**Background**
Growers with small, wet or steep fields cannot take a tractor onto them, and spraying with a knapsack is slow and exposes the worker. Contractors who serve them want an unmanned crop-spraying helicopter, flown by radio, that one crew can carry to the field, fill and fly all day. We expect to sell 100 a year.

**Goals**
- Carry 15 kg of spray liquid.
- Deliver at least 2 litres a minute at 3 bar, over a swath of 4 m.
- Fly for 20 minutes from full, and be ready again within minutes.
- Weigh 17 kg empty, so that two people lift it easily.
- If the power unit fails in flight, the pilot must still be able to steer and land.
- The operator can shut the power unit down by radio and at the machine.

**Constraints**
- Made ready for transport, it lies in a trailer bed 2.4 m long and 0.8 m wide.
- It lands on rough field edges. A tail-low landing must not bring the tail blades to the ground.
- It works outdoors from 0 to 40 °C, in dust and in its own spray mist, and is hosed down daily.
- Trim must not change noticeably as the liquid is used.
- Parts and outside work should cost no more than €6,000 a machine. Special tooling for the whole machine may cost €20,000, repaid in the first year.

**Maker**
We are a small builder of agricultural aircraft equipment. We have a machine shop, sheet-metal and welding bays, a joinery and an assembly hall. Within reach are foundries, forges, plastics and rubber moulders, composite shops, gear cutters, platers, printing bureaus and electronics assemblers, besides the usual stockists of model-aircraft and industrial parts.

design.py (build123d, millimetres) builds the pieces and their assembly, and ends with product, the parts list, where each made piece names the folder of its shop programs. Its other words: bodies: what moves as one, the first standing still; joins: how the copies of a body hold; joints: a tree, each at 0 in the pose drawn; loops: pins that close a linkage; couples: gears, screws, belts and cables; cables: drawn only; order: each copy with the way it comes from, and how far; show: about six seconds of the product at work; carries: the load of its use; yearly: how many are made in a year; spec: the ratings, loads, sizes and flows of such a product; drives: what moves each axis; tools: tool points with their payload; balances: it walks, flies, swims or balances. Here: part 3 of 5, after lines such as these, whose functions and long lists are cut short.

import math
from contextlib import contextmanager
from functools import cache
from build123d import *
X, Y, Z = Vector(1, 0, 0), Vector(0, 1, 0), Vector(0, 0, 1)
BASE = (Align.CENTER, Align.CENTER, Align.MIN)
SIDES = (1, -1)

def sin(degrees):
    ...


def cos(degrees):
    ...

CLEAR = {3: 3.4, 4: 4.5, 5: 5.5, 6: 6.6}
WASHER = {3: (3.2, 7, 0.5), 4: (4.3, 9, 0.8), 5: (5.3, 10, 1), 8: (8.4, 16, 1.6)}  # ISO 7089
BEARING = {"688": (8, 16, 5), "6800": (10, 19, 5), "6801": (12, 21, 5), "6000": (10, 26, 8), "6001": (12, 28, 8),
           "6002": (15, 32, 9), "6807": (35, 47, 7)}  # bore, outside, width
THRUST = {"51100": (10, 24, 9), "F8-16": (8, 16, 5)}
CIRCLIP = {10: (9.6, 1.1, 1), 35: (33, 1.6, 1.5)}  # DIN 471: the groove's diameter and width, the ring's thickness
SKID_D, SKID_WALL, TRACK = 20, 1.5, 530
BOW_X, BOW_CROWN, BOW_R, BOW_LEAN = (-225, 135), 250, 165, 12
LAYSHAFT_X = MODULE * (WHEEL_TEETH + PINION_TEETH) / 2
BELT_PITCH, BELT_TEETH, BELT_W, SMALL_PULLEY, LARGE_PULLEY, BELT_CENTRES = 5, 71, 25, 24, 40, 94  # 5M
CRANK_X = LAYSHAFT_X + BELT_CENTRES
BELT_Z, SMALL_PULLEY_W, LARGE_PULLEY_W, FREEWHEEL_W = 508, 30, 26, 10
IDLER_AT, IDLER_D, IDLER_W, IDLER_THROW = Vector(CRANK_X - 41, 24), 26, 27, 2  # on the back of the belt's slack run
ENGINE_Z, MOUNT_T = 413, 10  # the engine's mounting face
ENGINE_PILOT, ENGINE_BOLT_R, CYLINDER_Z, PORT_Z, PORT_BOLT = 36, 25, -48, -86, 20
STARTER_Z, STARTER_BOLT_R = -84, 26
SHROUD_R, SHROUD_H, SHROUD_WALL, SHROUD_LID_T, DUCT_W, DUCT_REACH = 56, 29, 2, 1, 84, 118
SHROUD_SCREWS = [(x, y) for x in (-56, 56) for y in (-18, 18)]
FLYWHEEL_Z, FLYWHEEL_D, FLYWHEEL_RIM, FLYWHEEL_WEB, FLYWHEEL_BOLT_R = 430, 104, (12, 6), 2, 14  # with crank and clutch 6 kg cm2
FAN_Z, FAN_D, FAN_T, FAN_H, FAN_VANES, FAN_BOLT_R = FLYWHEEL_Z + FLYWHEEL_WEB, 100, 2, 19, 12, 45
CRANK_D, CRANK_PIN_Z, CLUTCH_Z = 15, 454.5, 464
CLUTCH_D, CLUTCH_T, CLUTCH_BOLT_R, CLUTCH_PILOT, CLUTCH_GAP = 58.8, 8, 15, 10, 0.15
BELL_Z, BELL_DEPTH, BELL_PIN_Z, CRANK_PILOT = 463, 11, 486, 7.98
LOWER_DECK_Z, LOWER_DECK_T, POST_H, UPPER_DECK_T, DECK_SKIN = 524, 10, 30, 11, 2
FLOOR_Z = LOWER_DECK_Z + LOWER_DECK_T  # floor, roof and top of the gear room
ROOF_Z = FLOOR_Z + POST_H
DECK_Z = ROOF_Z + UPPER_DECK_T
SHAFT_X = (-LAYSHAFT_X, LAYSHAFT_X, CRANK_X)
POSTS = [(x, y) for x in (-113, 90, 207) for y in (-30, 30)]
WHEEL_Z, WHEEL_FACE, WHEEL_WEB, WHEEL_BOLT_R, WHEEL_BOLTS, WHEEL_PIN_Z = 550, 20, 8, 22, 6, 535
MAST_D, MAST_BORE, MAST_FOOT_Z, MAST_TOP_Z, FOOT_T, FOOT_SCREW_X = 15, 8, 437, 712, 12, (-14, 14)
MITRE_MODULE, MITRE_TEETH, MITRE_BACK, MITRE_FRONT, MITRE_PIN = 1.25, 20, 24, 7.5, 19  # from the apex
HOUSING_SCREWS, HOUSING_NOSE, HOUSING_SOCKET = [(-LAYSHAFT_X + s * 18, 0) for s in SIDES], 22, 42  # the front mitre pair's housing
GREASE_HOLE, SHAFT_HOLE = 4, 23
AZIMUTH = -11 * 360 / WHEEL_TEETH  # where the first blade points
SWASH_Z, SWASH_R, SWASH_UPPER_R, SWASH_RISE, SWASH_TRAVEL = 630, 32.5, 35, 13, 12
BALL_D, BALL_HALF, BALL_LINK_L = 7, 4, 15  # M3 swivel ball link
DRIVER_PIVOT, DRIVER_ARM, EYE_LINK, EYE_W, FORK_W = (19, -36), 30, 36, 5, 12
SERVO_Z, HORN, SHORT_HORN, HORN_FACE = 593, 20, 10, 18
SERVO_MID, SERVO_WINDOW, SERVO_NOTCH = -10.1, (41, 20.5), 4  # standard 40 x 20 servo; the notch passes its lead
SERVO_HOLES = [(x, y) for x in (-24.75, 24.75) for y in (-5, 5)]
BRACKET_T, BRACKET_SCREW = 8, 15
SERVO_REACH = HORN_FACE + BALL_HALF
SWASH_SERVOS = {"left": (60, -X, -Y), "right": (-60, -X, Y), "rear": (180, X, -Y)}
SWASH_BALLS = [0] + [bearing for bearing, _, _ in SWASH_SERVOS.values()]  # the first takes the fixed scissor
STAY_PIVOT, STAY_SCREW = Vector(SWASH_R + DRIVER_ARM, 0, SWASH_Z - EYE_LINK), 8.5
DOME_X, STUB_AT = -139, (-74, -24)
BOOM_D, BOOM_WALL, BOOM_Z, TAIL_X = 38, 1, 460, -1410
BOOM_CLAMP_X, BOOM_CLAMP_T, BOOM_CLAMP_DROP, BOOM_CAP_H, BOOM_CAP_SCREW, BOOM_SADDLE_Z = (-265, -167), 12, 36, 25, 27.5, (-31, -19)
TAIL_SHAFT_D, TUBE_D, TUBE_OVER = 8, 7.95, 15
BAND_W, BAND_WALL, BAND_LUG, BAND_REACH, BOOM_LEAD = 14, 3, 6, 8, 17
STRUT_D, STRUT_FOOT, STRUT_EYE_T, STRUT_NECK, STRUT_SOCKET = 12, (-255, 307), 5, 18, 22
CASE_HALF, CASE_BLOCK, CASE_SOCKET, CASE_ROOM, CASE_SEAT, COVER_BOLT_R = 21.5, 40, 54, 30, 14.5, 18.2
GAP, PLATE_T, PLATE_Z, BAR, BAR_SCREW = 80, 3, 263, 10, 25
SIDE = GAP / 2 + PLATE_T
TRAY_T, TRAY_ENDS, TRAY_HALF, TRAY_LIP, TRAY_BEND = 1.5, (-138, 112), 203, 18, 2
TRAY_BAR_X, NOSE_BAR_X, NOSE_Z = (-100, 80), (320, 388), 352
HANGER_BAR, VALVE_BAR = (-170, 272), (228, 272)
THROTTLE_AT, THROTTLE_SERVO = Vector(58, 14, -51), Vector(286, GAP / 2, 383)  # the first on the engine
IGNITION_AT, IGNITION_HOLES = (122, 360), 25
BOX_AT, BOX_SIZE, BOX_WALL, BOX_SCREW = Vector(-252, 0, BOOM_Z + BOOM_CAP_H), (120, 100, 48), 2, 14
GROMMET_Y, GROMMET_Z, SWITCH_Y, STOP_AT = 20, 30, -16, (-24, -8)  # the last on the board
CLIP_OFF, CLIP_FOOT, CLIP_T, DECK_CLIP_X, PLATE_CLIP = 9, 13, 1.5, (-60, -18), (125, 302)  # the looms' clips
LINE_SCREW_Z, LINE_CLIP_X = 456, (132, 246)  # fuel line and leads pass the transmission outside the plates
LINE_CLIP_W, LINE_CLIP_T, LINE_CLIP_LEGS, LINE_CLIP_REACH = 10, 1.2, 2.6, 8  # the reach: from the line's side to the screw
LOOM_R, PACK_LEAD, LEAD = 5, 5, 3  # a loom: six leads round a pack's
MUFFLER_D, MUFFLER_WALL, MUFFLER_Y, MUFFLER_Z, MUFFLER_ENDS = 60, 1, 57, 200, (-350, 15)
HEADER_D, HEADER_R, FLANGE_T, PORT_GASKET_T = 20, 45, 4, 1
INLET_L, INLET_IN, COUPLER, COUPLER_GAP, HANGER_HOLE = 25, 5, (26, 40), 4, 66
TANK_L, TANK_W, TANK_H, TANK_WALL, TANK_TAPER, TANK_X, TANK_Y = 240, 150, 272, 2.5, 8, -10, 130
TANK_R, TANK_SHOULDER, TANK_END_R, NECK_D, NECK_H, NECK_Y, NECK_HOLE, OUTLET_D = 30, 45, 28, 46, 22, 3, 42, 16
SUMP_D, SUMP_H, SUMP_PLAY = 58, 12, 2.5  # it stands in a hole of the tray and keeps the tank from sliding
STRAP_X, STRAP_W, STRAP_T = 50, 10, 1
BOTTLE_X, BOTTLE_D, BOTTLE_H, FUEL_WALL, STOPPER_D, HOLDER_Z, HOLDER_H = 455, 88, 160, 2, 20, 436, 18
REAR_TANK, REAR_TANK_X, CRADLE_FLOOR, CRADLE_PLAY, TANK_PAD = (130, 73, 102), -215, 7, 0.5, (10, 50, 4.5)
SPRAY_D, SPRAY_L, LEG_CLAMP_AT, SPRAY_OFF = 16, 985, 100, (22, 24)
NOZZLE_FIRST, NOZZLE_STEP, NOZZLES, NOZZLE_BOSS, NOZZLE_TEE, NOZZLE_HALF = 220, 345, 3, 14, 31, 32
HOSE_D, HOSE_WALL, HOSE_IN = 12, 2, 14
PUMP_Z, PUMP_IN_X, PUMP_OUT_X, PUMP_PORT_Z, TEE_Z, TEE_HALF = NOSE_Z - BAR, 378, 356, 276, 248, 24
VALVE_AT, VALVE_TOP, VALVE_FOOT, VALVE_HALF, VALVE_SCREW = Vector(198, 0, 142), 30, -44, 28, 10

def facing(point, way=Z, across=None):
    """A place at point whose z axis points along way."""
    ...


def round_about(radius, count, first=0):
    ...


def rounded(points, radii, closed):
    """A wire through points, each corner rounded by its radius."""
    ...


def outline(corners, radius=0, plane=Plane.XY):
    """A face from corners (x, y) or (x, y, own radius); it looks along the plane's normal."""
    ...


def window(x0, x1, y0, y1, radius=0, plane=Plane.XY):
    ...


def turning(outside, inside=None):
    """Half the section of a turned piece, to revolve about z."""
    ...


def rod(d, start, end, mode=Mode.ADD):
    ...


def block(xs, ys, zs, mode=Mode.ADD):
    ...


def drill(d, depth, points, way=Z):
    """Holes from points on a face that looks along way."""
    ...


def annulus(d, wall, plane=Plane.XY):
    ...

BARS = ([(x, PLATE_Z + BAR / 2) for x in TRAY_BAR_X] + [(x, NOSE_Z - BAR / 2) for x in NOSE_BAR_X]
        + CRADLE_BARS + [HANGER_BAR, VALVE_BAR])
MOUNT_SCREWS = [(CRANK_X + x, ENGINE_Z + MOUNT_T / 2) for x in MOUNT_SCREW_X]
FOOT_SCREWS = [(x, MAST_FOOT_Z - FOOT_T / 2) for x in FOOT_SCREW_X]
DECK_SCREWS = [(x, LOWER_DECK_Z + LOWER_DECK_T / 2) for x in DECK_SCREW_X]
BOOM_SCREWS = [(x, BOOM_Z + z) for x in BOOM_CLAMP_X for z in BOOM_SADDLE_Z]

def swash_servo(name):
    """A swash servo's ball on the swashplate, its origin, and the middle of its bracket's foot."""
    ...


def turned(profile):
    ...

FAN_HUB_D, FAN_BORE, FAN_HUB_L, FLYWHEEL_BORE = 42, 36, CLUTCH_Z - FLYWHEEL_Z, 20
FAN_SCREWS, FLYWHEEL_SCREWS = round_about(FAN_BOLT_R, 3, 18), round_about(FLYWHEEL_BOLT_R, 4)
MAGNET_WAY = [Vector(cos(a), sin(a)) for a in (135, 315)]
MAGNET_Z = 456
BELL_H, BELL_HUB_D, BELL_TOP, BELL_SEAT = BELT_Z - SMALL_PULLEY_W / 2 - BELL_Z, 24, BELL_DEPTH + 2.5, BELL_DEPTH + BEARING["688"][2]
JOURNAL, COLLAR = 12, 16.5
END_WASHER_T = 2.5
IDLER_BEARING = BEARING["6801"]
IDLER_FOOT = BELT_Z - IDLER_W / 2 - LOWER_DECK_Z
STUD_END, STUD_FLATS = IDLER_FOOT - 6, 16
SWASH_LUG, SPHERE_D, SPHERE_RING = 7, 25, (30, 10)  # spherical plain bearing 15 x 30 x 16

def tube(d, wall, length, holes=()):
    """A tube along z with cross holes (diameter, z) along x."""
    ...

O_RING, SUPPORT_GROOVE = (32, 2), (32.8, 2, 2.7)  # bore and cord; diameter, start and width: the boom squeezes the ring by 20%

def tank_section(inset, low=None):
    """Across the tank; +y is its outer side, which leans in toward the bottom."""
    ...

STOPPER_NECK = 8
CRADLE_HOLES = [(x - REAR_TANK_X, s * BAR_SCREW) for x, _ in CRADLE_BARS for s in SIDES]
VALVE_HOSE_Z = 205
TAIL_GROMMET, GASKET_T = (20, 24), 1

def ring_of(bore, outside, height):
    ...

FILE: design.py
def thrust_half(size, shaft_side):
    """The housing washer with the ball cage, or the shaft washer."""
    bore, outside, height = THRUST[size]
    if shaft_side:
        return turned(([(outside - 0.2, 0.7 * height), (outside - 0.2, height)], [(bore, 0.7 * height), (bore, height)]))
    return turned(([(outside, 0), (outside, 0.3 * height), (outside - 1, 0.3 * height), (outside - 1, 0.7 * height)], [(bore + 0.6, 0), (bore + 0.6, 0.7 * height)]))


def make_swash_ball():
    with BuildPart() as ball:
        Sphere(SPHERE_D / 2)
        Box(30, 30, 16, mode=Mode.INTERSECT)
        Cylinder(MAST_D / 2, 20, mode=Mode.SUBTRACT)
    return ball.part


def make_swash_ball_seat():
    with BuildPart() as ring:
        Cylinder(SPHERE_RING[0] / 2, SPHERE_RING[1])
        Sphere(SPHERE_D / 2 + 0.03, mode=Mode.SUBTRACT)
    return ring.part


def make_ball_link():
    """The eye's axis is x and the shank points along z."""
    with BuildPart() as link:
        rod(10, (-1.7, 0, 0), (1.7, 0, 0))
        revolve(turning([(3, 3.8), (5.6, 7), (5.6, BALL_LINK_L)]), Axis.Z)
        Sphere(BALL_D / 2 + 0.03, mode=Mode.SUBTRACT)
        drill(3, 8, [(0, 0, BALL_LINK_L)])
    return link.part


def make_link_ball():
    with BuildPart() as ball:
        Sphere(BALL_D / 2)
        Cylinder(2.1, 2 * BALL_HALF)
        Cylinder(1.53, 2 * BALL_HALF, mode=Mode.SUBTRACT)
    return ball.part


CIRCLIP_LUGS = {10: (3.3, 1.8, 1.5, 3, 2.4), 35: (5.6, 3.9, 2.5, 5, 5)}  # height, the ring's back, plier holes, width, gap


def circlip(d):
    (lug, back, hole, wide, gap), inner = CIRCLIP_LUGS[d], CIRCLIP[d][0] / 2
    across = gap / 2 + wide / 2
    with BuildPart() as ring:
        with BuildSketch():
            with Locations((0, 0.2 * back)):
                Circle(inner + 0.8 * back)
            with Locations(*[(s * across, -0.6 * inner) for s in SIDES]):
                Rectangle(wide, inner + lug, align=(Align.CENTER, Align.MAX))
            Circle(inner + lug, mode=Mode.INTERSECT)
            Circle(inner, mode=Mode.SUBTRACT)
            Rectangle(gap, inner + 2 * lug, align=(Align.CENTER, Align.MAX), mode=Mode.SUBTRACT)
            with Locations(*[(s * across, -math.sqrt((inner + lug - hole) ** 2 - across ** 2)) for s in SIDES]):
                Circle(hole / 2, mode=Mode.SUBTRACT)
        extrude(amount=CIRCLIP[d][2])
    return ring.part


def make_o_ring():
    with BuildPart() as ring:
        Torus(sum(O_RING) / 2, O_RING[1] / 2)
    return ring.part


SERVO_EAR = 2.5


def make_servo():
    with BuildPart() as case:
        extrude(window(SERVO_MID - 20.2, SERVO_MID + 20.2, -10, 10, 2.2, Plane.XY.offset(-26.7)), 36.7)
        extrude(window(SERVO_MID - 27.6, SERVO_MID + 27.6, -10, 10, 1.6), SERVO_EAR)
        with Locations((0, 0, 10)):
            Cylinder(6.5, 1.6, align=BASE)
        with Locations((-8, 0, 10)):
            Cylinder(5, 1.6, align=BASE)
        drill(6, 6, [(0, 0, 11.6)])
        drill(CLEAR[3], SERVO_EAR, [(SERVO_MID + x, y) for x, y in SERVO_HOLES], -Z)
    return case.part


def make_servo_horn():
    with BuildPart() as horn:
        rod(5.9, (0, 0, 5.6), (0, 0, HORN_FACE + 1.2))
        extrude(outline([(-5.5, -5.5, 5), (HORN + 3.5, -3.2, 3), (HORN + 3.5, 3.2, 3), (-5.5, 5.5, 5)], plane=Plane.XY.offset(HORN_FACE)), -5)
        drill(3, 5, [(r, 0, HORN_FACE) for r in (SHORT_HORN, HORN)])
    return horn.part


ENGINE_TAPS = ([(5, (*p, 0), -Z) for p in round_about(ENGINE_BOLT_R, 4, 45)] + [(4, (*p, STARTER_Z), Z) for p in round_about(STARTER_BOLT_R, 4, 45)]
               + [(5, (x, s * MUFFLER_Y, PORT_Z), Z) for x in (-PORT_BOLT, PORT_BOLT) for s in SIDES])
PLUG_END, FUEL_INLET, CRANK_TAIL, STARTER_DOG = 140, Vector(52, -12, -74), 10, 12


def make_engine():  # an opposed two-stroke twin with its carburettor
    t = THROTTLE_AT
    with BuildPart() as engine:
        revolve(turning([(64, STARTER_Z), (64, -76), (70, -72), (70, -22), (64, -18), (64, 0), (ENGINE_PILOT - 0.04, 0), (ENGINE_PILOT - 0.04, 4)]), Axis.Z)
        rod(44, (0, -112, CYLINDER_Z), (0, 112, CYLINDER_Z))
        extrude([window(-36, 36, CYLINDER_Z - 34, CYLINDER_Z + 34, 22, Plane.XZ.offset(s * y)) for s in SIDES for y in range(48, 110, 6)], 0.8, both=True)
        for s in SIDES:
            block((-27, 27), (s * (MUFFLER_Y - 13), s * (MUFFLER_Y + 13)), (PORT_Z, CYLINDER_Z - 14))
            rod(16, (0, s * 112, CYLINDER_Z), (0, s * 122, CYLINDER_Z))  # plug and cap
            rod(13, (0, s * 122, CYLINDER_Z), (0, s * PLUG_END, CYLINDER_Z))
        drill(17, 30, [(0, s * MUFFLER_Y, PORT_Z) for s in SIDES], -Z)
        block((28, 74), (-20, t.Y - 5), (t.Z - 15, t.Z + 15))
        rod(26, (74, -5, t.Z), (82, -5, t.Z))
        rod(4, FUEL_INLET, FUEL_INLET + Z * 9)
        drill(5.1, 24, [(t.X, t.Y - 5, t.Z)], Y)
        drill(CRANK_D + 0.1, 64, [(0, 0, 4)])
        drill(CRANK_TAIL + 0.2, -STARTER_Z, [(0, 0)])
        for d, point, way in ENGINE_TAPS:
            drill(d, 10, [point], -way)
    return engine.part


def make_crankshaft():
    top, shoulder = CLUTCH_Z - ENGINE_Z, BELL_Z + BELL_DEPTH - 0.5 - ENGINE_Z
    pin = Vector(cos(45), sin(45))
    with BuildPart() as crank:
        revolve(turning([(CRANK_TAIL, STARTER_Z - STARTER_DOG, 0.5), (CRANK_TAIL, -60), (CRANK_D, -60), (CRANK_D, top - 0.5), (CLUTCH_PILOT - 0.03, top - 0.5),
                         (CLUTCH_PILOT - 0.03, shoulder), (CRANK_PILOT, shoulder), (CRANK_PILOT, BELL_Z + BELL_SEAT - 0.5 - ENGINE_Z, 0.8)]), Axis.Z)
        drill(4, CRANK_D, [pin * CRANK_D / 2 + Z * (CRANK_PIN_Z - ENGINE_Z)], pin)
    return crank.part


def make_throttle_lever():
    with BuildPart() as lever:
        rod(5, (0, 0, -29), (0, 0, -1))
        extrude(window(-4, HORN + 4, -4, 4, 3.9), -4.5)
        drill(3, 4.5, [(HORN, 0)])
    return lever.part


def make_air_filter():
    return turned(([(32, 0), (32, 6), (40, 8), (40, 36, 3)], [(25.2, 0), (25.2, 8), (0, 8), (0, 36)]))


def make_starter():
    with BuildPart() as starter:
        revolve(turning([(42, -54, 2), (42, -4), (64, -4), (64, 0)]), Axis.Z)
        drill(CLEAR[4], 4, round_about(STARTER_BOLT_R, 4, 45))
        drill(CRANK_TAIL + 0.2, STARTER_DOG + 1, [(0, 0)])  # its one-way clutch takes the crank's tail
    return starter.part


HALL_R = math.hypot(*SHROUD_SCREWS[0])


def make_hall_sensor():
    with BuildPart() as sensor:
        extrude(window(FAN_HUB_D / 2 + 1.5, HALL_R + 5, -5, 5, 2), 7)
        drill(CLEAR[4], 7, [(HALL_R, 0)], -Z)
    return sensor.part


def pulley_radius(teeth):
    return teeth * BELT_PITCH / (2 * math.pi)


def timing_pulley(teeth, bore, width, flanged):
    """Only the pinned pulley has flanges, so that the belt slides onto the other."""
    r = pulley_radius(teeth) - 0.572
    gap = outline([(r + 0.3, -1.9), (r + 0.3, 1.9), (r - 2.2, 1.5, 1.3), (r - 2.2, -1.5, 1.3)])
    with BuildPart() as pulley:
        with BuildSketch():
            Circle(r)
            with PolarLocations(0, teeth):
                add(gap, mode=Mode.SUBTRACT)
        extrude(amount=width / 2, both=True)
        if flanged:
            for s in SIDES:
                rod(2 * r + 7, (0, 0, s * (width / 2 - 1.5)), (0, 0, s * width / 2))
            drill(4, 2 * r, [X * r], X)
        Cylinder(bore / 2, 50, mode=Mode.SUBTRACT)
    return pulley.part


def make_small_pulley():
    return timing_pulley(SMALL_PULLEY, JOURNAL, SMALL_PULLEY_W, flanged=True)


def make_large_pulley():
    return timing_pulley(LARGE_PULLEY, 31.97, LARGE_PULLEY_W, flanged=False)


def make_freewheel():  # the outer ring of a CSK12 sprag bearing
    return turned(([(32, 0, 0.5), (32, FREEWHEEL_W, 0.5)], [(19, 0), (19, FREEWHEEL_W)]))


def make_freewheel_inner():
    return ring_of(JOURNAL, 18.94, FREEWHEEL_W)


BELT_BACK = 1.17  # beyond the pitch line


def belt_stretches():
    """The pitch line's straights and arcs, clockwise from the small pulley: length, both ends' (centre, radius), outward normal, turn.
    The idler bears on the belt's back, so its radius counts as negative."""
    wheels = [(Vector(), pulley_radius(SMALL_PULLEY)), (X * BELT_CENTRES, pulley_radius(LARGE_PULLEY)), (X * CRANK_X - IDLER_AT, -IDLER_D / 2 - BELT_BACK)]
    pairs = list(zip(wheels, wheels[1:] + wheels[:1]))
    bearings = [math.degrees(math.atan2((b - a).Y, (b - a).X) + math.acos((ra - rb) / (b - a).length)) for (a, ra), (b, rb) in pairs]
    rows = []
    for (first, second), here, onward in zip(pairs, bearings, bearings[1:] + bearings[:1]):
        hand, normal = math.copysign(1, second[1]), Vector(cos(here), sin(here))
        wrap = hand * (here - onward) % 360
        rows += [((second[0] - first[0] + normal * (second[1] - first[1])).length, first, second, normal, 0),
                 (abs(second[1]) * math.radians(wrap), second, second, normal, -hand * wrap)]
    return rows


BELT_STRETCHES = belt_stretches()


def on_stretch(stretch, share, out):
    _, (a, ra), (b, rb), normal, turn = stretch
    return a + (b - a) * share + normal.rotate(Axis.Z, turn * share) * (ra + (rb - ra) * share + out)


def on_belt(s, out):
    """The point s along the belt, and out beyond the pitch line."""
    for stretch in BELT_STRETCHES:
        if s <= stretch[0]:
            return on_stretch(stretch, s / stretch[0], out)
        s -= stretch[0]


def make_belt():
    tooth = [(-1.6, -0.6), (-1.1, -2.1), (0, -2.55), (1.1, -2.1), (1.6, -0.6)]
    inside = [on_belt((k + 0.5) * BELT_PITCH + u, out) for k in range(BELT_TEETH) for u, out in tooth]
    back = []
    for stretch in BELT_STRETCHES:
        start, middle, end = (on_stretch(stretch, share, BELT_BACK) for share in (0, 0.5, 1))
        back.append(Edge.make_three_point_arc(start, middle, end) if stretch[-1] else Edge.make_line(start, end))
    with BuildPart() as belt:
        extrude(Face(Wire(back), [Wire.make_polygon(inside)]), BELT_W / 2, Z, both=True)
    return belt.part


def make_mitre_gear():
    """The apex is the origin, the hub lies up z and a tooth stands on +x."""
    m, r = MITRE_MODULE, MITRE_MODULE * MITRE_TEETH / 2
    toe = 0.66
    up, heel = Vector(1, 0, -1).normalized(), Vector(r, 0, r)
    gap = [(-1.25 * m, 0.42 * m), (-0.5 * m, 0.68 * m), (0, 0.84 * m), (0.5 * m, 1.07 * m), (1.15 * m, 1.44 * m)]  # height, half width
    section = [heel + up * h + Y * w for h, w in gap] + [heel + up * h - Y * w for h, w in gap[::-1]]
    cut = Solid.make_loft([Wire.make_polygon([p * f for p in section]) for f in (toe - 0.1, 1.1)], ruled=True)
    tip, root = heel + up * m, heel - up * 1.7 * m
    blank = [(5.2, MITRE_FRONT), (5.2, (root * toe).Z), ((root * toe).X, (root * toe).Z), ((tip * toe).X, (tip * toe).Z), (tip.X, tip.Z), (root.X, root.Z),
             (9, root.Z), (9, MITRE_BACK - 1), (5.2, MITRE_BACK - 1), (5.2, MITRE_BACK), (TAIL_SHAFT_D / 2, MITRE_BACK), (TAIL_SHAFT_D / 2, MITRE_FRONT)]
    with BuildPart() as gear:
        revolve(outline(blank, plane=Plane.XZ), Axis.Z)
        add([cut.rotate(Axis.Z, (k + 0.5) * 360 / MITRE_TEETH) for k in range(MITRE_TEETH)], mode=Mode.SUBTRACT)
        drill(2.5, 18, [(9, 0, MITRE_PIN)], X)
    return gear.part


def tube_plug(d, wall):
    return turned(([(d - 2 * wall + 0.09, -10, 0.5), (d - 2 * wall + 0.09, 0), (d, 0), (d, 3, 1.2)],))


def blanking_plug(hole, depth, tight=0.09):
    return turned(([(hole + tight, -depth, 0.3), (hole + tight, 0), (hole + 3, 0), (hole + 3, 1, 0.4)], [(hole - 3, -depth), (hole - 3, 0), (0, 0), (0, 1)]))


def make_port_gasket():  # as the flange's two bolts squeeze it
    with BuildPart() as gasket:
        extrude(window(-27, 27, -13, 13, 8), PORT_GASKET_T)
        drill(HEADER_D - 3, PORT_GASKET_T, [(0, 0)], -Z)
        drill(CLEAR[5], PORT_GASKET_T, [(s * PORT_BOLT, 0) for s in SIDES], -Z)
    return gasket.part


def make_exhaust_coupler():
    return ring_of(HEADER_D - 0.08, *COUPLER)


def make_coupler_clip():
    r = COUPLER[0] / 2
    with BuildPart() as clip:
        Cylinder(r + 1, 10)
        for s in SIDES:
            block((r - 1, r + 7), (s * 3, s * 4), (-3, 3))
        Cylinder(r, 10, mode=Mode.SUBTRACT)
    return clip.part


def make_filler_neck():
    with BuildPart() as neck:
        revolve(turning([(NECK_HOLE, -TANK_WALL, 0.5), (NECK_HOLE, 0), (NECK_D + 6, 0), (NECK_D + 6, 3, 1), (NECK_D, 3), (NECK_D, NECK_H, 0.5)]), Axis.Z)
        drill(NECK_HOLE - 4, NECK_H + TANK_WALL, [(0, 0, NECK_H)])
    return neck.part


def make_tank_cap():
    with BuildPart() as cap:
        revolve(turning([(NECK_D + 7, -15), (NECK_D + 7, 3, 1.5), (12, 3), (10, 10, 1)]), Axis.Z)
        with BuildSketch(Plane.XY.offset(-15)):
            with PolarLocations(NECK_D / 2 + 4.5, 12):
                Circle(2)
        extrude(amount=18, mode=Mode.SUBTRACT)
        drill(NECK_D, 15, [(0, 0)])
    return cap.part


def make_tank_strap():
    """Webbing round the tank, down through the tray and back under it."""
    def loop(out):
        foot = -TRAY_T - out
        w, edge = TANK_W / 2 + out, TRAY_HALF - TANK_Y + out
        _, _, shoulder, corner = tank_section(-out)
        lean = TANK_TAPER / TANK_H
        return [(-w, foot, 0.2 + out), (edge, foot, 0.2 + out), (edge, 0), (w - TANK_TAPER + 80 * lean, 80), shoulder, corner]

    with BuildPart() as strap:
        extrude(outline(loop(STRAP_T), plane=Plane.YZ), STRAP_W / 2, both=True)
        extrude(outline(loop(0), plane=Plane.YZ), STRAP_W / 2, both=True, mode=Mode.SUBTRACT)
        block((-7, 7), (-15, 15), (-TRAY_T - 6, -TRAY_T - 0.5))  # its buckle
    return strap.part


def socket(mouth, way, length):
    """A push-in socket for the hose, its mouth looking along way."""
    rod(HOSE_D + 5, Vector(mouth) - way * length, mouth)


def socket_bore(mouth, way, length):
    drill(HOSE_D, HOSE_IN, [mouth], way)
    drill(HOSE_D - 2 * HOSE_WALL - 1, length, [mouth], way)


OUTLET_MOUTH = Vector(26, 0, -15)
SQUEEZE = 0.9  # of a rubber plug in its hole: 11% of its 4 mm wall


def make_tank_outlet():
    with BuildPart() as outlet:
        revolve(turning([(14, -24, 2), (14, -3), (22, -3), (22, 0), (OUTLET_D + SQUEEZE, 0), (OUTLET_D + SQUEEZE, TANK_WALL),
                         (OUTLET_D + 3, TANK_WALL), (OUTLET_D - 1, TANK_WALL + 2)]), Axis.Z)
        socket(OUTLET_MOUTH, X, 24)
        socket_bore(OUTLET_MOUTH, X, 28)
        drill(8, 24, [(0, 0, TANK_WALL + 2)])
    return outlet.part


PUMP_FOOT = 4


def make_pump():  # diaphragm pump on a rubber foot
    z, port = -PUMP_FOOT - 24, PUMP_PORT_Z - PUMP_Z
    with BuildPart() as pump:
        extrude(window(NOSE_BAR_X[0] - 7, NOSE_BAR_X[1] + 7, -32, 32, 5), -PUMP_FOOT)
        rod(38, (280, 0, z), (345, 0, z))
        extrude(window(-20, 20, z - 22, -PUMP_FOOT + 1, 6, Plane.YZ.offset(344)), 46)
        for x in (PUMP_IN_X, PUMP_OUT_X):
            socket((x, 0, port), -Z, 20)
        for x in (PUMP_IN_X, PUMP_OUT_X):
            socket_bore((x, 0, port), -Z, 34)
        drill(7, PUMP_IN_X - PUMP_OUT_X, [(PUMP_IN_X, 0, port + 30)], X)
        drill(CLEAR[4], PUMP_FOOT, [(x, s * BAR_SCREW) for x in NOSE_BAR_X for s in SIDES])
    return pump.part


def make_suction_tee():
    stem = PUMP_PORT_Z + HOSE_IN - TEE_Z
    with BuildPart() as tee:
        socket((0, TEE_HALF, 0), Y, 2 * TEE_HALF)
        rod(HOSE_D, (0, 0, 0), (0, 0, stem))
        for s in SIDES:
            socket_bore((0, s * TEE_HALF, 0), Y * s, TEE_HALF)
        drill(6.5, stem, [(0, 0, stem)])
    return tee.part


VALVE_FACE = VALVE_BAR[0] + BAR / 2 - VALVE_AT.X


COIL_END = Vector(42, 0, -23)


def make_spray_valve():
    with BuildPart() as valve:
        revolve(turning([(24, VALVE_FOOT, 1), (24, -14), (28, -12), (28, 10, 2)]), Axis.Z)
        rod(22, Z * COIL_END.Z, COIL_END)
        socket_bore(Z * VALVE_FOOT, -Z, -VALVE_FOOT)
        block((0, VALVE_FACE), (-15, 15), (-6, 6))
        socket((0, VALVE_HALF, 0), Y, 2 * VALVE_HALF)
        socket((0, 0, VALVE_TOP), Z, 22)
        for s in SIDES:
            socket_bore((0, s * VALVE_HALF, 0), Y * s, VALVE_HALF)
        drill(HOSE_D, HOSE_IN, [(0, 0, VALVE_TOP)])
        drill(6.5, VALVE_TOP, [(0, 0, VALVE_TOP)])
        drill(4, 11, [(VALVE_FACE, s * VALVE_SCREW, 0) for s in SIDES], X)
    return valve.part


def make_centre_nozzle():
    """Its stem is pushed up into the valve; it wets the strip between the two booms."""
    with BuildPart() as nozzle:
        revolve(turning([(7, -24), (10, -20), (30, -20, 2), (30, -9), (18, -6), (18, 0), (HOSE_D, 0), (HOSE_D, HOSE_IN, 0.5)]), Axis.Z)
        drill(4, HOSE_IN + 20, [Z * HOSE_IN])
        drill(1.4, 5, [-Z * 24], -Z)
    return nozzle.part


def nozzle_body(ends):
    """On its boss, which looks along -x; the hose runs along y, and a flat-fan tip points down."""
    x = NOZZLE_BOSS
    with BuildPart() as nozzle:
        with Locations((x, 0, 0)):
            add(Solid.revolve(turning([(7, -30), (10, -24), (18, -24, 1), (18, -12), (13, -11), (13, NOZZLE_TEE)]), 360, Axis.Z))
        rod(9, (0, 0, 0), (x, 0, 0))
        rod(18, (x + 4, 0, 8), (x + 16, 0, 8))  # the anti-drip diaphragm
        socket((x, ends[0] * NOZZLE_HALF, NOZZLE_TEE), Y * ends[0], NOZZLE_HALF + (NOZZLE_HALF if len(ends) > 1 else 12))
        for s in ends:
            socket_bore((x, s * NOZZLE_HALF, NOZZLE_TEE), Y * s, NOZZLE_HALF + 3)
        drill(4, NOZZLE_TEE + 26, [(x, 0, NOZZLE_TEE)])
        drill(1.2, 5, [(x, 0, -30)], -Z)
        drill(4, 9, [(0, 0, 0)], -X)
    return nozzle.part


def hose(points, radius=28):
    points = [Vector(p) for p in points]
    with BuildPart() as piece:
        sweep(annulus(HOSE_D, HOSE_WALL, Plane(points[0], z_dir=points[1] - points[0])), rounded(points, [radius] * len(points), False))
    return piece.part


def leg_datum(side):
    """On the front bow's leg at the spray boom's clamp: y forward, z up the leg."""
    up = Vector(0, -side * sin(BOW_LEAN), cos(BOW_LEAN))
    return facing(Vector(BOW_X[1], side * TRACK / 2, SKID_D / 2) + up * LEG_CLAMP_AT, up, X.cross(up))


def nozzle_datum(side, k):
    """A nozzle's boss: x forward, z up."""
    return leg_datum(side) * facing((-side * (NOZZLE_FIRST + k * NOZZLE_STEP), SPRAY_OFF[0] + BAND_LUG, SPRAY_OFF[1] - SPRAY_D / 2 - BAND_REACH), Z, Y)


def suction_hose(side):
    start = Vector(TANK_X, side * TANK_Y, PLATE_Z - SUMP_H) + OUTLET_MOUTH - X * HOSE_IN
    return hose([start, start + X * 40, (105, side * TANK_Y, 214), (165, side * TANK_Y, 214), (290, side * 118, TEE_Z), (PUMP_IN_X, side * 75, TEE_Z),
                 (PUMP_IN_X, side * (TEE_HALF - HOSE_IN), TEE_Z)])


def make_pressure_hose():
    return hose([(PUMP_OUT_X, 0, PUMP_PORT_Z + HOSE_IN), (PUMP_OUT_X, 0, VALVE_HOSE_Z), (VALVE_AT.X, 0, VALVE_HOSE_Z), VALVE_AT + Z * (VALVE_TOP - HOSE_IN)])


def feed_hose(side):
    def before_nozzle(distance):
        return (nozzle_datum(side, 0) * Pos(NOZZLE_BOSS, -side * distance, NOZZLE_TEE)).position

    return hose([VALVE_AT + Y * side * (VALVE_HALF - HOSE_IN), VALVE_AT + Y * side * 60, (190, side * 195, 116), before_nozzle(130),
                 before_nozzle(NOZZLE_HALF - HOSE_IN)], 60)


def make_boom_hose():
    return tube(HOSE_D, HOSE_WALL, NOZZLE_STEP - 2 * (NOZZLE_HALF - HOSE_IN))


FEED_NIPPLE, ELBOW_END = Vector(0, 7, 14), Vector(-52, 7, 11)


def fuel_stopper(vent):
    """A screw draws two plates together, so that the rubber swells behind the tank's neck. The vented one feeds through an elbow with a filter."""
    behind = -STOPPER_NECK - FUEL_WALL - 2
    with BuildPart() as stopper:
        revolve(turning([(STOPPER_D + 3, behind - 3, 1), (STOPPER_D + 3, behind), (STOPPER_D + SQUEEZE, behind + 2), (STOPPER_D + SQUEEZE, 0), (26, 0), (26, 4, 1),
                         (5, 4), (5, 6.5, 0.5)]), Axis.Z)
        rod(4, FEED_NIPPLE - Z * 10, FEED_NIPPLE)
        rod(9 if vent > 20 else 4, (0, -7, 4), (0.15 * vent, -7, 4 + vent))
        if vent > 20:
            rod(5, ELBOW_END, ELBOW_END - X * ELBOW_END.X)
            rod(16, ELBOW_END + X * 8, ELBOW_END + X * 36)
    return stopper.part


def make_satellite_antenna():
    with BuildPart() as dome:
        revolve(turning([(24, 0), (24, 3), (14, 5), (14, 10)]), Axis.Z)
        with Locations((0, 0, 27)):
            Sphere(22)
        drill(4, 9, [(0, 0)], -Z)
    return dome.part


def make_stub_antenna():
    with BuildPart() as stub:
        revolve(turning([(18, 0), (18, 12, 2), (12, 16), (9, 72, 3)]), Axis.Z)
        drill(4, 9, [(0, 0)], -Z)
    return stub.part


def make_receiver():
    with BuildPart() as receiver:
        extrude(window(-22, 22, -13, 13, 2), 13)
        revolve(turning([(9, 13), (9, 40), (4, 50), (3, 195, 1)]), Axis.Z)
    return receiver.part


def cased(length, width, height, radius=3):
    with BuildPart() as unit:
        extrude(window(-length / 2, length / 2, -width / 2, width / 2, radius), height)
    return unit.part


def make_ignition():
    with BuildPart() as unit:
        add(cased(24, 62, 26))
        drill(3, 8, [(0, s * IGNITION_HOLES) for s in SIDES], -Z)
    return unit.part


def make_kill_switch():
    with BuildPart() as switch:
        block((-6.5, 6.5), (-4, 4), (-13, -BOX_WALL))
        block((-5, 5), (-0.4, 0.4), (-18.1, -13))
        revolve(turning([(6, -BOX_WALL), (6, 5), (2.7, 5), (3.2, 14, 1)]), Axis.Z)
    return switch.part


def make_kill_switch_nut():
    with BuildPart() as nut:
        with BuildSketch():
            RegularPolygon(5, 6, major_radius=False)
            Circle(3, mode=Mode.SUBTRACT)
        extrude(amount=3.2)
    return nut.part


def grommet(hole, flange, bores, panel=BOX_WALL):
    """For a panel that lies below z = 0; bores: (diameter, x, y) of each thing that it seals round."""
    with BuildPart() as piece:
        with Locations((0, 0, 1), (0, 0, -panel - 1)):
            Cylinder(flange / 2, 2)
        fillet(piece.edges(), 0.8)
        rod(hole, (0, 0, 0), (0, 0, -panel))
        for d, x, y in bores:
            drill(d, panel + 4, [(x, y, 2)])
    return piece.part


def make_grommet():
    return grommet(20, 25, [(PACK_LEAD, 0, 0), *((LEAD, *p) for p in round_about(LOOM_R, 6))])


def make_muffler_grommet():
    return grommet(HANGER_HOLE, HANGER_HOLE + 5, [(MUFFLER_D - SQUEEZE, 0, 0)], PLATE_T)


def make_lid_gasket():  # as bought; the lid squeezes it by a third
    x, y, w = BOX_SIZE[0] / 2, BOX_SIZE[1] / 2, BOX_WALL
    with BuildPart() as gasket:
        extrude(window(-x, x, -y, y, 5), 1.5 * GASKET_T)
        extrude(window(w - x, x - w, w - y, y - w, 3), 1.5 * GASKET_T, mode=Mode.SUBTRACT)
    return gasket.part


def make_loom_clip():
    """The loom runs along x; the foot lies on z = 0 and points along y."""
    with BuildPart() as clip:
        rod(17, (-5, 0, CLIP_OFF), (5, 0, CLIP_OFF))
        block((-5, 5), (0, CLIP_FOOT + 5), (0, CLIP_T))
        drill(14, 10, [(5, 0, CLIP_OFF)], X)
        drill(CLEAR[3], CLIP_T, [(0, CLIP_FOOT)], -Z)
    return clip.part


def line_clip(d):
    """A P-clip for a line that runs along y; its legs lie on z = 0 and point along x."""
    t, screw = LINE_CLIP_T, d / 2 + LINE_CLIP_REACH
    r, bend, end = d / 2 + t / 2, 1 + t / 2, screw + 5
    middle, upper = r + t / 2, LINE_CLIP_LEGS - t / 2
    fall = math.degrees(math.asin((middle - upper - bend) / (r + bend)))
    knee = (r + bend) * cos(fall)
    with BuildPart() as clip:
        with BuildLine(Plane.XZ) as path:
            Line((end, t / 2), (0, t / 2))
            CenterArc((0, middle), r, -90, -270 - fall)
            CenterArc((knee, upper + bend), bend, 180 - fall, 90 + fall)
            Line((knee, upper), (end, upper))
        with BuildSketch(Plane((end, 0, t / 2), Y, -X)):
            Rectangle(LINE_CLIP_W, t)
        sweep(path=path.line)
        drill(4.4, 5, [(screw, 0)], -Z)
        fillet(clip.edges().filter_by(Axis.Z).group_by(Axis.X)[-1], 4)
    return clip.part


def make_grease_plug():
    return turned(([(GREASE_HOLE + 0.5, -2.5, 0.5), (GREASE_HOLE + 0.5, 0), (8, 0), (8, 1.5, 0.5)],))


# ================================================================ assembly, in the order of work
PLACES, BODIES, JOINS, ORDER, STANDARD = {}, {"frame": []}, [], [], {}
JOINTS, LOOPS, COUPLES, DRIVES = [], [], [], []
DATUMS, BENCHES = [Location()], [ORDER]


@contextmanager
def datum(place):
    """Places and ways inside are taken from place."""
    DATUMS.append(DATUMS[-1] * place)
    yield
    DATUMS.pop()


def spot(point):
    return (DATUMS[-1] * Pos(Vector(point))).position


def way_of(way):
    return spot(way) - spot((0, 0, 0))


def listed(vector):
    return [round(v, 5) for v in vector]

def copy(piece, place, body="frame"):
    PLACES.setdefault(piece, []).append(DATUMS[-1] * place)
    BODIES.setdefault(body, []).append(f"{piece}-{len(PLACES[piece])}")
    return BODIES[body][-1]


def step(names, way=None, travel=30, **how):
    """way: where they come from, or several moves from their place outward."""
    if isinstance(way, list):
        how["path"] = [listed(way_of(move)) for move in way]
    elif way is not None:
        how.update({"from": listed(way_of(way).normalized()), "travel": travel})
    BENCHES[-1].append({"put": list(names), **how})


def fit(piece, place, way=None, travel=30, body="frame", joined=(), **how):
    name = copy(piece, place, body)
    step([name], way, travel, **how)
    JOINS.extend([name, other, kind] for other, kind in zip(joined[::2], joined[1::2]))
    return name


@contextmanager
def group(name, way, travel=30, **how):
    """What is fitted inside is built aside, and goes on as one."""
    BENCHES.append([])
    yield
    ORDER.append({"group": name, "steps": BENCHES.pop()})
    step(["@" + name], way, travel, **how)


def standard(piece, bought, finish="stainless steel"):
    STANDARD[piece] = {"bought": bought, "finish": finish}
    return piece


# Cap screws are of class 12.9, zinc-flake coated. All in tapped metal get thread locker; it is listed only where turning would undo them
def screws(d, length, points, way, body="frame", washer=False, aside=(), locked=None):
    """Cap screws whose heads bear at points and look along way; aside: where they come from before they go in."""
    points = [Vector(p) for p in points]
    if washer:
        step([copy(standard(f"Washer M{d}", f"ISO7089 M{d}"), facing(p, way), body) for p in points], way, 5)
        points = [p + way * WASHER[d][2] for p in points]
    piece = standard(f"Screw M{d}x{length}", f"ISO4762 M{d}x{length} 12.9", "steel")
    names = [copy(piece, facing(p, way), body) for p in points]
    step(names, [way * (length + 1), *aside] if aside else way, length + 1)
    JOINS.extend([name, locked, "glue"] for name in names if locked)


def bolts(d, length, points, way, grip, body="frame"):
    """Cap screws through grip, with lock nuts."""
    screws(d, length, points, way, body)
    piece = standard(f"Nut M{d}", f"ISO10511 M{d}")
    step([copy(piece, facing(Vector(p) - way * grip, -way), body) for p in points], -way, length - grip + 1)


def tapping_screws(length, points, way):
    piece = standard(f"Tapping screw {length}", f"TAPPING 2.9x{length}")
    step([copy(piece, facing(p, way)) for p in points], way, length + 1)


def cross_pin(d, length, point, way, hub, body, travel=None):
    piece = standard(f"Spring pin {d}x{length}", f"slotted spring pin ISO 8752 {d} x {length}, heavy duty", "black steel")
    fit(piece, facing(point, way), way, travel or length + 2, body, (hub, "press"))


# An inner ring and its shaft (k5, or h6 with retaining compound) are drawn at one size and listed as pressed
def bearing(size, place, way, housing, housing_body, shaft_body, travel=12, held="press"):
    """Puts a ball bearing into its housing; gives the inner ring."""
    outer, inner = (copy(standard(f"Bearing {size} {ring}", f"BEARING {size}" if size != "6807" else "stainless ball bearing 6807-2RS, 35 x 47 x 7"), place, body)
                    for ring, body in (("outer", housing_body), ("inner", shaft_body)))
    step([outer, inner], way, travel)
    JOINS.append([outer, housing, held])
    return inner


def joint(name, kind, on, at, axis, span=None, **more):
    """Each body is named after the joint that moves it."""
    JOINTS.append({"name": name, "type": kind, "on": on, "moves": name, "at": listed(spot(at)), "axis": listed(way_of(axis)), **({"range": span} if span else {}), **more})


def loop(first, second, kind, at, axis, **more):
    LOOPS.append({"between": [first, second], "type": kind, "at": listed(spot(at)), "axis": listed(way_of(axis)), **more})


def ball_end(point, axis, toward, link_body, ball_body, way=None):
    along = (toward - point).normalized()
    unit = [copy("Ball link", facing(point, along, axis - along * axis.dot(along)), link_body), copy("Link ball", facing(point, axis), ball_body)]
    step(unit, way, 9)
    return unit[0]


def link_rod(start, along, length, body, fast_in):
    """It is locked in one end; the other end's nylon shank grips the thread, and is turned to set the length."""
    fit(standard(f"Link rod {length}", f"ROD M3x{length}"), facing(start, -along), along, 11, body, (fast_in, "glue"))


LINK_SWING = {"tilt": [-22, 22], "lean": [-40, 40], "turn": [-20, 20]}


def link(name, first, second, way):
    """A threaded rod with a ball link at each end; an end is (centre, the way its screw's head looks, body)."""
    (a, a_axis, a_body), (b, b_axis, b_body) = first, second
    along, length = (b - a).normalized(), round((b - a).length - 17)
    with group(name, way, 14):
        fixed_end = ball_end(a, a_axis, b, name, a_body)
        link_rod((a + b - along * length) / 2, along, length, name, fixed_end)
        ball_end(b, b_axis, a, name, b_body, along)
    joint(name, "ball", a_body, a, along, LINK_SWING)
    loop(name, b_body, "ball", b, along)


def ball_screw(end, *aside):
    centre, axis, body = end
    screws(3, 12, [centre + axis * BALL_HALF], axis, body, aside=aside)


def eye_link(name, pin, pin_axis, end):
    """An eye that swings on a pin, a rod and a ball link."""
    centre, axis, ball_body = end
    along = (centre - pin).normalized()
    eye = fit("Link eye", facing(pin, pin_axis, along), body=name)
    link_rod(pin + along * 8, along, 20, name, eye)
    ball_end(centre, axis, pin, name, ball_body, along)
    loop(name, ball_body, "ball", centre, along)


def hinge_pin(point, way, fork, body):
    fit(standard("Dowel 3x12", "ISO2338 3x12"), facing(point - way * FORK_W / 2, way), way, 14, body, (fork, "press"))


def scissor(name, on, pivot, arm_way, end, way):
    """An arm and a link, hinged about y, that let a ball rise and fall but not go round."""
    elbow = pivot + arm_way * DRIVER_ARM
    with group(name, way, 25):
        eye_link(f"{name} link", elbow, Y, end)
        arm = fit("Scissor arm", facing(pivot, Y, arm_way), -arm_way, 12, f"{name} arm")
        hinge_pin(elbow, Y, arm, f"{name} arm")
    hinge_pin(pivot, Y, arm, f"{name} arm")
    joint(f"{name} arm", "hinge", on, pivot, Y, [-35, 35])
    joint(f"{name} link", "hinge", f"{name} arm", elbow, Y, [-45, 45])


def servo(name, origin, shaft, lead, horn, span, axis):
    """A servo whose lead leaves along lead and whose horn points along horn; it drives the joint of that name."""
    unit = [copy("Servo", facing(origin, shaft, lead)), copy("Servo horn", facing(origin, shaft, horn), name)]
    step(unit, shaft, 30)
    joint(name, "hinge", "frame", origin + shaft * 10, axis, span)
    DRIVES.append({"joint": name, "by": unit, "rated": 1.5, "peak": 4.5, "speed": 460})
    LEADS[name] = (spot(origin + lead * (SERVO_MID + 20.2) - shaft * 22), way_of(lead))
    return [origin + lead * (SERVO_MID + x) + shaft.cross(lead) * y + shaft * SERVO_EAR for x, y in SERVO_HOLES]


def plate_clip(side):
    foot = Vector(PLATE_CLIP[0], side * GAP / 2, PLATE_CLIP[1])
    fit("Loom clip", facing(foot, -Y * side, X * side), -Y * side)
    bolts(3, 10, [foot + Y * side * PLATE_T + Z * CLIP_FOOT], Y * side, PLATE_T + CLIP_T)


LINE_CLIPS = {1: 7, -1: 4}  # the left ones hold two leads, the right ones the fuel line


def line_z(side):
    return LINE_SCREW_Z + LINE_CLIP_REACH + LINE_CLIPS[side] / 2


def line_clips(side):
    for x in LINE_CLIP_X:
        fit(f"Line clip {LINE_CLIPS[side]}", facing((x, side * SIDE, line_z(side)), Y * side, -Z), Y * side)
        bolts(4, 12, [(x, side * (SIDE + LINE_CLIP_LEGS), LINE_SCREW_Z)], Y * side, PLATE_T + LINE_CLIP_LEGS)


def side_screws(points, side, length=12, on=0):
    screws(4, length, [(x, side * (SIDE + on), z) for x, z in points], Y * side)


LEADS = {}
ENGINE = Vector(CRANK_X, 0, ENGINE_Z)

# ---- engine, cooling and clutch
THROTTLE = ENGINE + THROTTLE_AT
LEVER = (THROTTLE_SERVO - THROTTLE).cross(Y).normalized()
engine_unit = [copy("Engine", Pos(ENGINE)), copy("Crankshaft", Pos(ENGINE), "crank"), copy("Throttle lever", facing(THROTTLE, Y, LEVER), "throttle")]
step(engine_unit)
joint("throttle", "hinge", "frame", THROTTLE, Y, [-37.5, 37.5])
fit("Air filter", facing(ENGINE + Vector(74, -5, THROTTLE_AT.Z), X), X, 12, joined=(engine_unit[0], "press"))
fit("Starter", Pos(ENGINE + Z * STARTER_Z), -Z)
screws(4, 12, [ENGINE + Vector(*p, STARTER_Z - 4) for p in round_about(STARTER_BOLT_R, 4, 45)], -Z)
throttle_ends = ((THROTTLE_SERVO - Y * SERVO_REACH + LEVER * HORN, -Y, "throttle servo"), (THROTTLE + Y * BALL_HALF + LEVER * HORN, Y, "throttle"))
link("throttle link", *throttle_ends, Y)
ball_screw(throttle_ends[1])
with datum(Pos(ENGINE)):
    fit("Engine mount", Pos(), Z, 68)
    screws(5, 12, [(*p, MOUNT_T - 5.5) for p in round_about(ENGINE_BOLT_R, 4, 45)], Z)
    fit("Shroud", Pos(0, 0, MOUNT_T), Z, 100)
with datum(Pos(CRANK_X, 0, 0)):
    with group("fan", Z, 60):
        fan_hub = fit("Fan hub", Pos(0, 0, FLYWHEEL_Z), body="crank")
        for way in MAGNET_WAY:
            fit(standard("Magnet", "MAGNET 4x2"), facing(way * (FAN_HUB_D / 2 - 2.2) + Z * MAGNET_Z, way), way, 4, "crank", (fan_hub, "glue"))
        with group("flywheel", -Z, 25):
            flywheel = fit("Flywheel", Pos(0, 0, FLYWHEEL_Z), body="crank")
            fit("Fan", Pos(0, 0, FAN_Z), Z, 10, "crank")
            screws(3, 8, [(*p, FAN_Z + FAN_T) for p in FAN_SCREWS], Z, "crank", washer=True, locked=flywheel)
        screws(4, 12, [(*p, FLYWHEEL_Z) for p in FLYWHEEL_SCREWS], -Z, "crank", locked=fan_hub)
    cross_pin(4, 40, Z * CRANK_PIN_Z, Vector(cos(45), sin(45)), fan_hub, "crank")
    clutch = fit("Clutch", Pos(0, 0, CLUTCH_Z), Z, 16, "crank")
    screws(5, 12, [(*p, CLUTCH_Z + CLUTCH_T / 2) for p in round_about(CLUTCH_BOLT_R, 2)], Z, "crank", locked=fan_hub)
    LID_Z = ENGINE_Z + MOUNT_T + SHROUD_H + SHROUD_LID_T
    fit("Shroud lid", Pos(0, 0, LID_Z - SHROUD_LID_T), Z, 32)
    fit("Hall sensor", facing(Z * LID_Z, Z, Vector(SHROUD_SCREWS[0])), Vector(SHROUD_SCREWS[0]), 30)
    screws(4, 45, [(*SHROUD_SCREWS[0], LID_Z + 7)], Z)
    screws(4, 40, [(*p, LID_Z) for p in SHROUD_SCREWS[1:]], Z)

# ---- frame; the screws of the engine mount and the boom's saddles are drawn up last, when the crank's pilot and the boom's socket have centred them
with group("left plate", Y, 125):
    fit("Side plate", Location(Plane.XZ.offset(-SIDE)))
    bolts(3, 12, servo("throttle servo", THROTTLE_SERVO, -Y, X, LEVER, [-37.5, 37.5], Y), -Y, SERVO_EAR + PLATE_T)
    plate_clip(1)
    line_clips(1)
side_screws(MOUNT_SCREWS, 1)
ball_screw(throttle_ends[0])
step([copy("Cross bar", Location((x, 0, z), (0, 90 * ((x, z) in (HANGER_BAR, VALVE_BAR)), 0))) for x, z in BARS], -Y, 90)
with group("mast foot", -Y, 90):
    mast_foot = fit("Mast foot", Pos(0, 0, MAST_FOOT_Z))
    foot_ring = bearing("6001", Pos(0, 0, MAST_FOOT_Z - BEARING["6001"][2]), Z, mast_foot, "frame", "rotor")
NOSE_BARS = [(x, NOSE_Z - BAR / 2) for x in NOSE_BAR_X]
PLAIN_BARS = [p for p in BARS if p != STRUT_FOOT and p not in NOSE_BARS]
side_screws(PLAIN_BARS, 1, 10)
side_screws(FOOT_SCREWS, 1)
with group("right plate", -Y, 130):
    fit("Side plate", Location(Plane.XZ.offset(GAP / 2)))
    fit("Ignition", facing((IGNITION_AT[0], -GAP / 2, IGNITION_AT[1]), Y, X), Y)
    screws(3, 10, [(IGNITION_AT[0], -SIDE, IGNITION_AT[1] + s * IGNITION_HOLES) for s in SIDES], -Y)
    plate_clip(-1)
    line_clips(-1)
side_screws(MOUNT_SCREWS + FOOT_SCREWS, -1)
side_screws(PLAIN_BARS + NOSE_BARS, -1, 10)

# ---- rear fuel tank and the boom's saddles
CRADLE = Vector(REAR_TANK_X, 0, STRUT_FOOT[1] + BAR / 2)
fit("Tank cradle", Pos(CRADLE), Z, 230)
screws(4, 10, [CRADLE + Vector(*p, CRADLE_FLOOR - 4.5) for p in CRADLE_HOLES], Z)
with group("rear fuel tank", Z, 220), datum(Pos(CRADLE + Z * (CRADLE_FLOOR + REAR_TANK[2] / 2))):
    rear_tank = fit("Rear fuel tank", Pos())
    REAR_STOPPER = spot(X * (REAR_TANK[0] / 2 + STOPPER_NECK))
    fit("Fuel stopper", facing(X * (REAR_TANK[0] / 2 + STOPPER_NECK), X, Z), X, 16, joined=(rear_tank, "press"))
for x in BOOM_CLAMP_X:  # their pads are squeezed by a third, and so hold the tank down in its cradle
    with group(f"boom saddle at {-x}", Z, 120):
        saddle = fit("Boom saddle", facing((x, 0, BOOM_Z), X, Y))
        fit("Tank pad", facing((x, 0, BOOM_Z - BOOM_CLAMP_DROP), -Z, X), -Z, 5, joined=(saddle, "glue"))
for side in SIDES:
    side_screws(BOOM_SCREWS, side)


def pulley_turn(centre, s):
    """The angle that puts a groove under the belt's tooth at s."""
    p = on_belt(s, 0) - X * centre
    return 180 + math.degrees(math.atan2(p.Y, p.X))


# ---- transmission
SMALL_TURN = pulley_turn(0, (BELT_TEETH - 0.5) * BELT_PITCH)
LARGE_TURN = pulley_turn(BELT_CENTRES, (BELT_STRETCHES[0][0] // BELT_PITCH + 5.5) * BELT_PITCH)
SHAFT_BODIES = ("takeoff", "layshaft", "bell")
with group("lower deck", Z, 85):
    lower_deck = fit("Lower deck", Pos(0, 0, FLOOR_Z))
    housing = fit("Mitre housing", Pos(-LAYSHAFT_X, 0, BOOM_Z), -Z)
    screws(3, 20, [(*p, FLOOR_Z) for p in HOUSING_SCREWS], Z)
    for x in DECK_CLIP_X:
        for side in SIDES:
            fit("Loom clip", facing((x, side * GROMMET_Y, LOWER_DECK_Z), -Z, -X * side), -Z)
            screws(3, 8, [(x, side * (GROMMET_Y + CLIP_FOOT), LOWER_DECK_Z - CLIP_T)], -Z)
    rings = [bearing("6001", Pos(x, 0, FLOOR_Z - BEARING["6001"][2]), Z, lower_deck, "frame", body) for x, body in zip(SHAFT_X, SHAFT_BODIES)]
    shafts = [fit(piece, Location((x, 0, FLOOR_Z), (0, 0, turn)), Z, 70, body, (ring, "press")) for piece, x, turn, body, ring
              in zip(("Takeoff shaft", "Layshaft", "Clutch shaft"), SHAFT_X, (180, 0, SMALL_TURN), SHAFT_BODIES, rings)]
    with datum(Pos(-LAYSHAFT_X, 0, BOOM_Z)):
        takeoff_mitre = fit("Mitre gear", facing((0, 0, 0), Z, -X), -Z, 48, "takeoff")
        cross_pin(2.5, 16, Z * MITRE_PIN, X, takeoff_mitre, "takeoff", 32)
        fit("Grease plug", facing((HOUSING_NOSE, 0, MITRE_PIN), X), X, 6, joined=(housing, "press"))
        fit("Housing plug", facing(-Z * CASE_HALF, -Z), -Z, 8, joined=(housing, "press"))  # with it out, the mesh is seen and greased
    with datum(Pos(LAYSHAFT_X, 0, BELT_Z)):
        fit("Pulley spacer", Pos(0, 0, FREEWHEEL_W), -Z, 30, "layshaft")
        with group("freewheel", -Z, 26):  # both sprag bearings lie the same way up: they drive the layshaft, and let it overrun a dead engine
            large_pulley = fit("Large pulley", Rot(0, 0, LARGE_TURN), body="freewheel")
            for z, way in ((0, Z), (-FREEWHEEL_W, -Z)):
                sprags = [copy("Freewheel", Pos(0, 0, z), "freewheel"), copy("Freewheel inner", Pos(0, 0, z), "layshaft")]
                step(sprags, way, 15)
                JOINS.extend([[sprags[0], large_pulley, "press"], [sprags[1], shafts[1], "press"]])
        fit("End washer", facing(-Z * FREEWHEEL_W, -Z), -Z, 8, "layshaft")
        screws(6, 12, [-Z * (FREEWHEEL_W + END_WASHER_T)], -Z, "layshaft", locked=shafts[1])
    with datum(Location((CRANK_X, 0, 0), (0, 0, SMALL_TURN))):
        small_pulley = fit("Small pulley", Pos(0, 0, BELT_Z), -Z, 48, "bell")
        cross_pin(4, 30, Z * BELT_Z, X, small_pulley, "bell", 40)
        with group("clutch bell", -Z, 20):
            bell = fit("Clutch bell", Pos(0, 0, BELL_Z), body="bell")
            bearing("688", Pos(0, 0, BELL_Z + BELL_DEPTH), -Z, bell, "bell", "crank", 18)
            lining = fit("Clutch lining", Pos(0, 0, BELL_Z), -Z, 18, "bell", (bell, "glue"))
        cross_pin(4, 24, Z * BELL_PIN_Z, X, bell, "bell")
    # The endless belt passes slack over the bell onto both pulleys; the idler then tensions it
    belt = fit("Belt", Location((CRANK_X, 0, BELT_Z), (0, 0, 180)), in_place="wound")
    with datum(Pos(IDLER_AT + Z * LOWER_DECK_Z)):
        with group("idler", -Z, 34):
            idler = fit("Idler", Pos(0, 0, IDLER_FOOT), body="idler")
            idler_rings = [bearing("6801", Pos(0, 0, IDLER_FOOT + z), way, idler, "idler", "frame") for z, way in ((0, -Z), (IDLER_W - IDLER_BEARING[2], Z))]
            fit("Idler stud", Pos(), -Z, 32, joined=(idler_rings[0], "press", idler_rings[1], "press"))
        screws(5, 45, [(IDLER_THROW, 0, STUD_END)], -Z)
for side in SIDES:
    side_screws(DECK_SCREWS, side)
with group("mast", Z, 150), datum(Location((0, 0, WHEEL_Z), (0, 0, AZIMUTH))):
    gear_hub = fit("Gear hub", Pos(), body="rotor")
    main_gear = fit("Main gear", Pos(), -Z, 35, "rotor")
    screws(4, 16, [(*p, -WHEEL_WEB / 2) for p in round_about(WHEEL_BOLT_R, WHEEL_BOLTS)], -Z, "rotor", washer=True, locked=gear_hub)
    mast = fit("Mast", Pos(0, 0, MAST_FOOT_Z - WHEEL_Z), Z, 140, "rotor", (foot_ring, "press"))
    cross_pin(5, 28, Z * (WHEEL_PIN_Z - WHEEL_Z), X, gear_hub, "rotor")
step([copy("Deck post", Pos(*p, FLOOR_Z)) for p in POSTS], Z, 35)
swash_ends = {"stay": (Vector(SWASH_R, 0, SWASH_Z), X, "swash lower")}
with group("upper deck", Z, 155):
    upper_deck = fit("Upper deck", Pos(0, 0, ROOF_Z))
    for size, x, body, shaft in [("6002", 0, "rotor", mast), *zip(["6001"] * 3, SHAFT_X, SHAFT_BODIES, shafts)]:
        JOINS.append([bearing(size, Pos(x, 0, ROOF_Z), -Z, upper_deck, "frame", body), shaft, "press"])
    fit("Satellite antenna", Pos(DOME_X, 0, DECK_Z), Z)
    fit("Stub antenna", Pos(*STUB_AT, DECK_Z), Z)
    screws(4, 10, [(*p, DECK_Z - DECK_SKIN) for p in ((DOME_X, 0), STUB_AT)], -Z)
    fit("Scissor post", facing(STAY_PIVOT, -Y, X), Z)
    screws(3, 8, [(STAY_PIVOT.X + s * STAY_SCREW, 0, DECK_Z - DECK_SKIN) for s in SIDES], -Z)
    scissor("stay", "frame", STAY_PIVOT, -X, swash_ends["stay"], Z)  # keeps the lower ring from turning
    for name, (_, shaft, horn) in SWASH_SERVOS.items():
        ball, origin, foot = swash_servo(name)
        horn_end = (Vector(ball.X, ball.Y, SERVO_Z), shaft, f"{name} servo")
        swash_ends[name] = (ball, Vector(ball.X, ball.Y).normalized(), "swash lower")
        with group(f"{name} servo", Z, 40):
            fit("Servo bracket", facing(origin - horn * SERVO_MID, shaft, Z.cross(shaft)))
            screws(3, 10, servo(f"{name} servo", origin, shaft, -horn, horn, [-36, 36], horn.cross(Z)), shaft)
            link(f"{name} link", horn_end, swash_ends[name], shaft)
            ball_screw(horn_end)
        screws(4, 8, [foot + Y * s * BRACKET_SCREW - Z * DECK_SKIN for s in SIDES], -Z)
screws(5, 50, [(*p, DECK_Z) for p in POSTS], Z)
for x in SHAFT_X:
    fit("Deck plug", Pos(x, 0, DECK_Z), Z, 5, joined=(upper_deck, "press"))
joint("rotor", "hinge", "frame", Z * ROOF_Z, -Z)
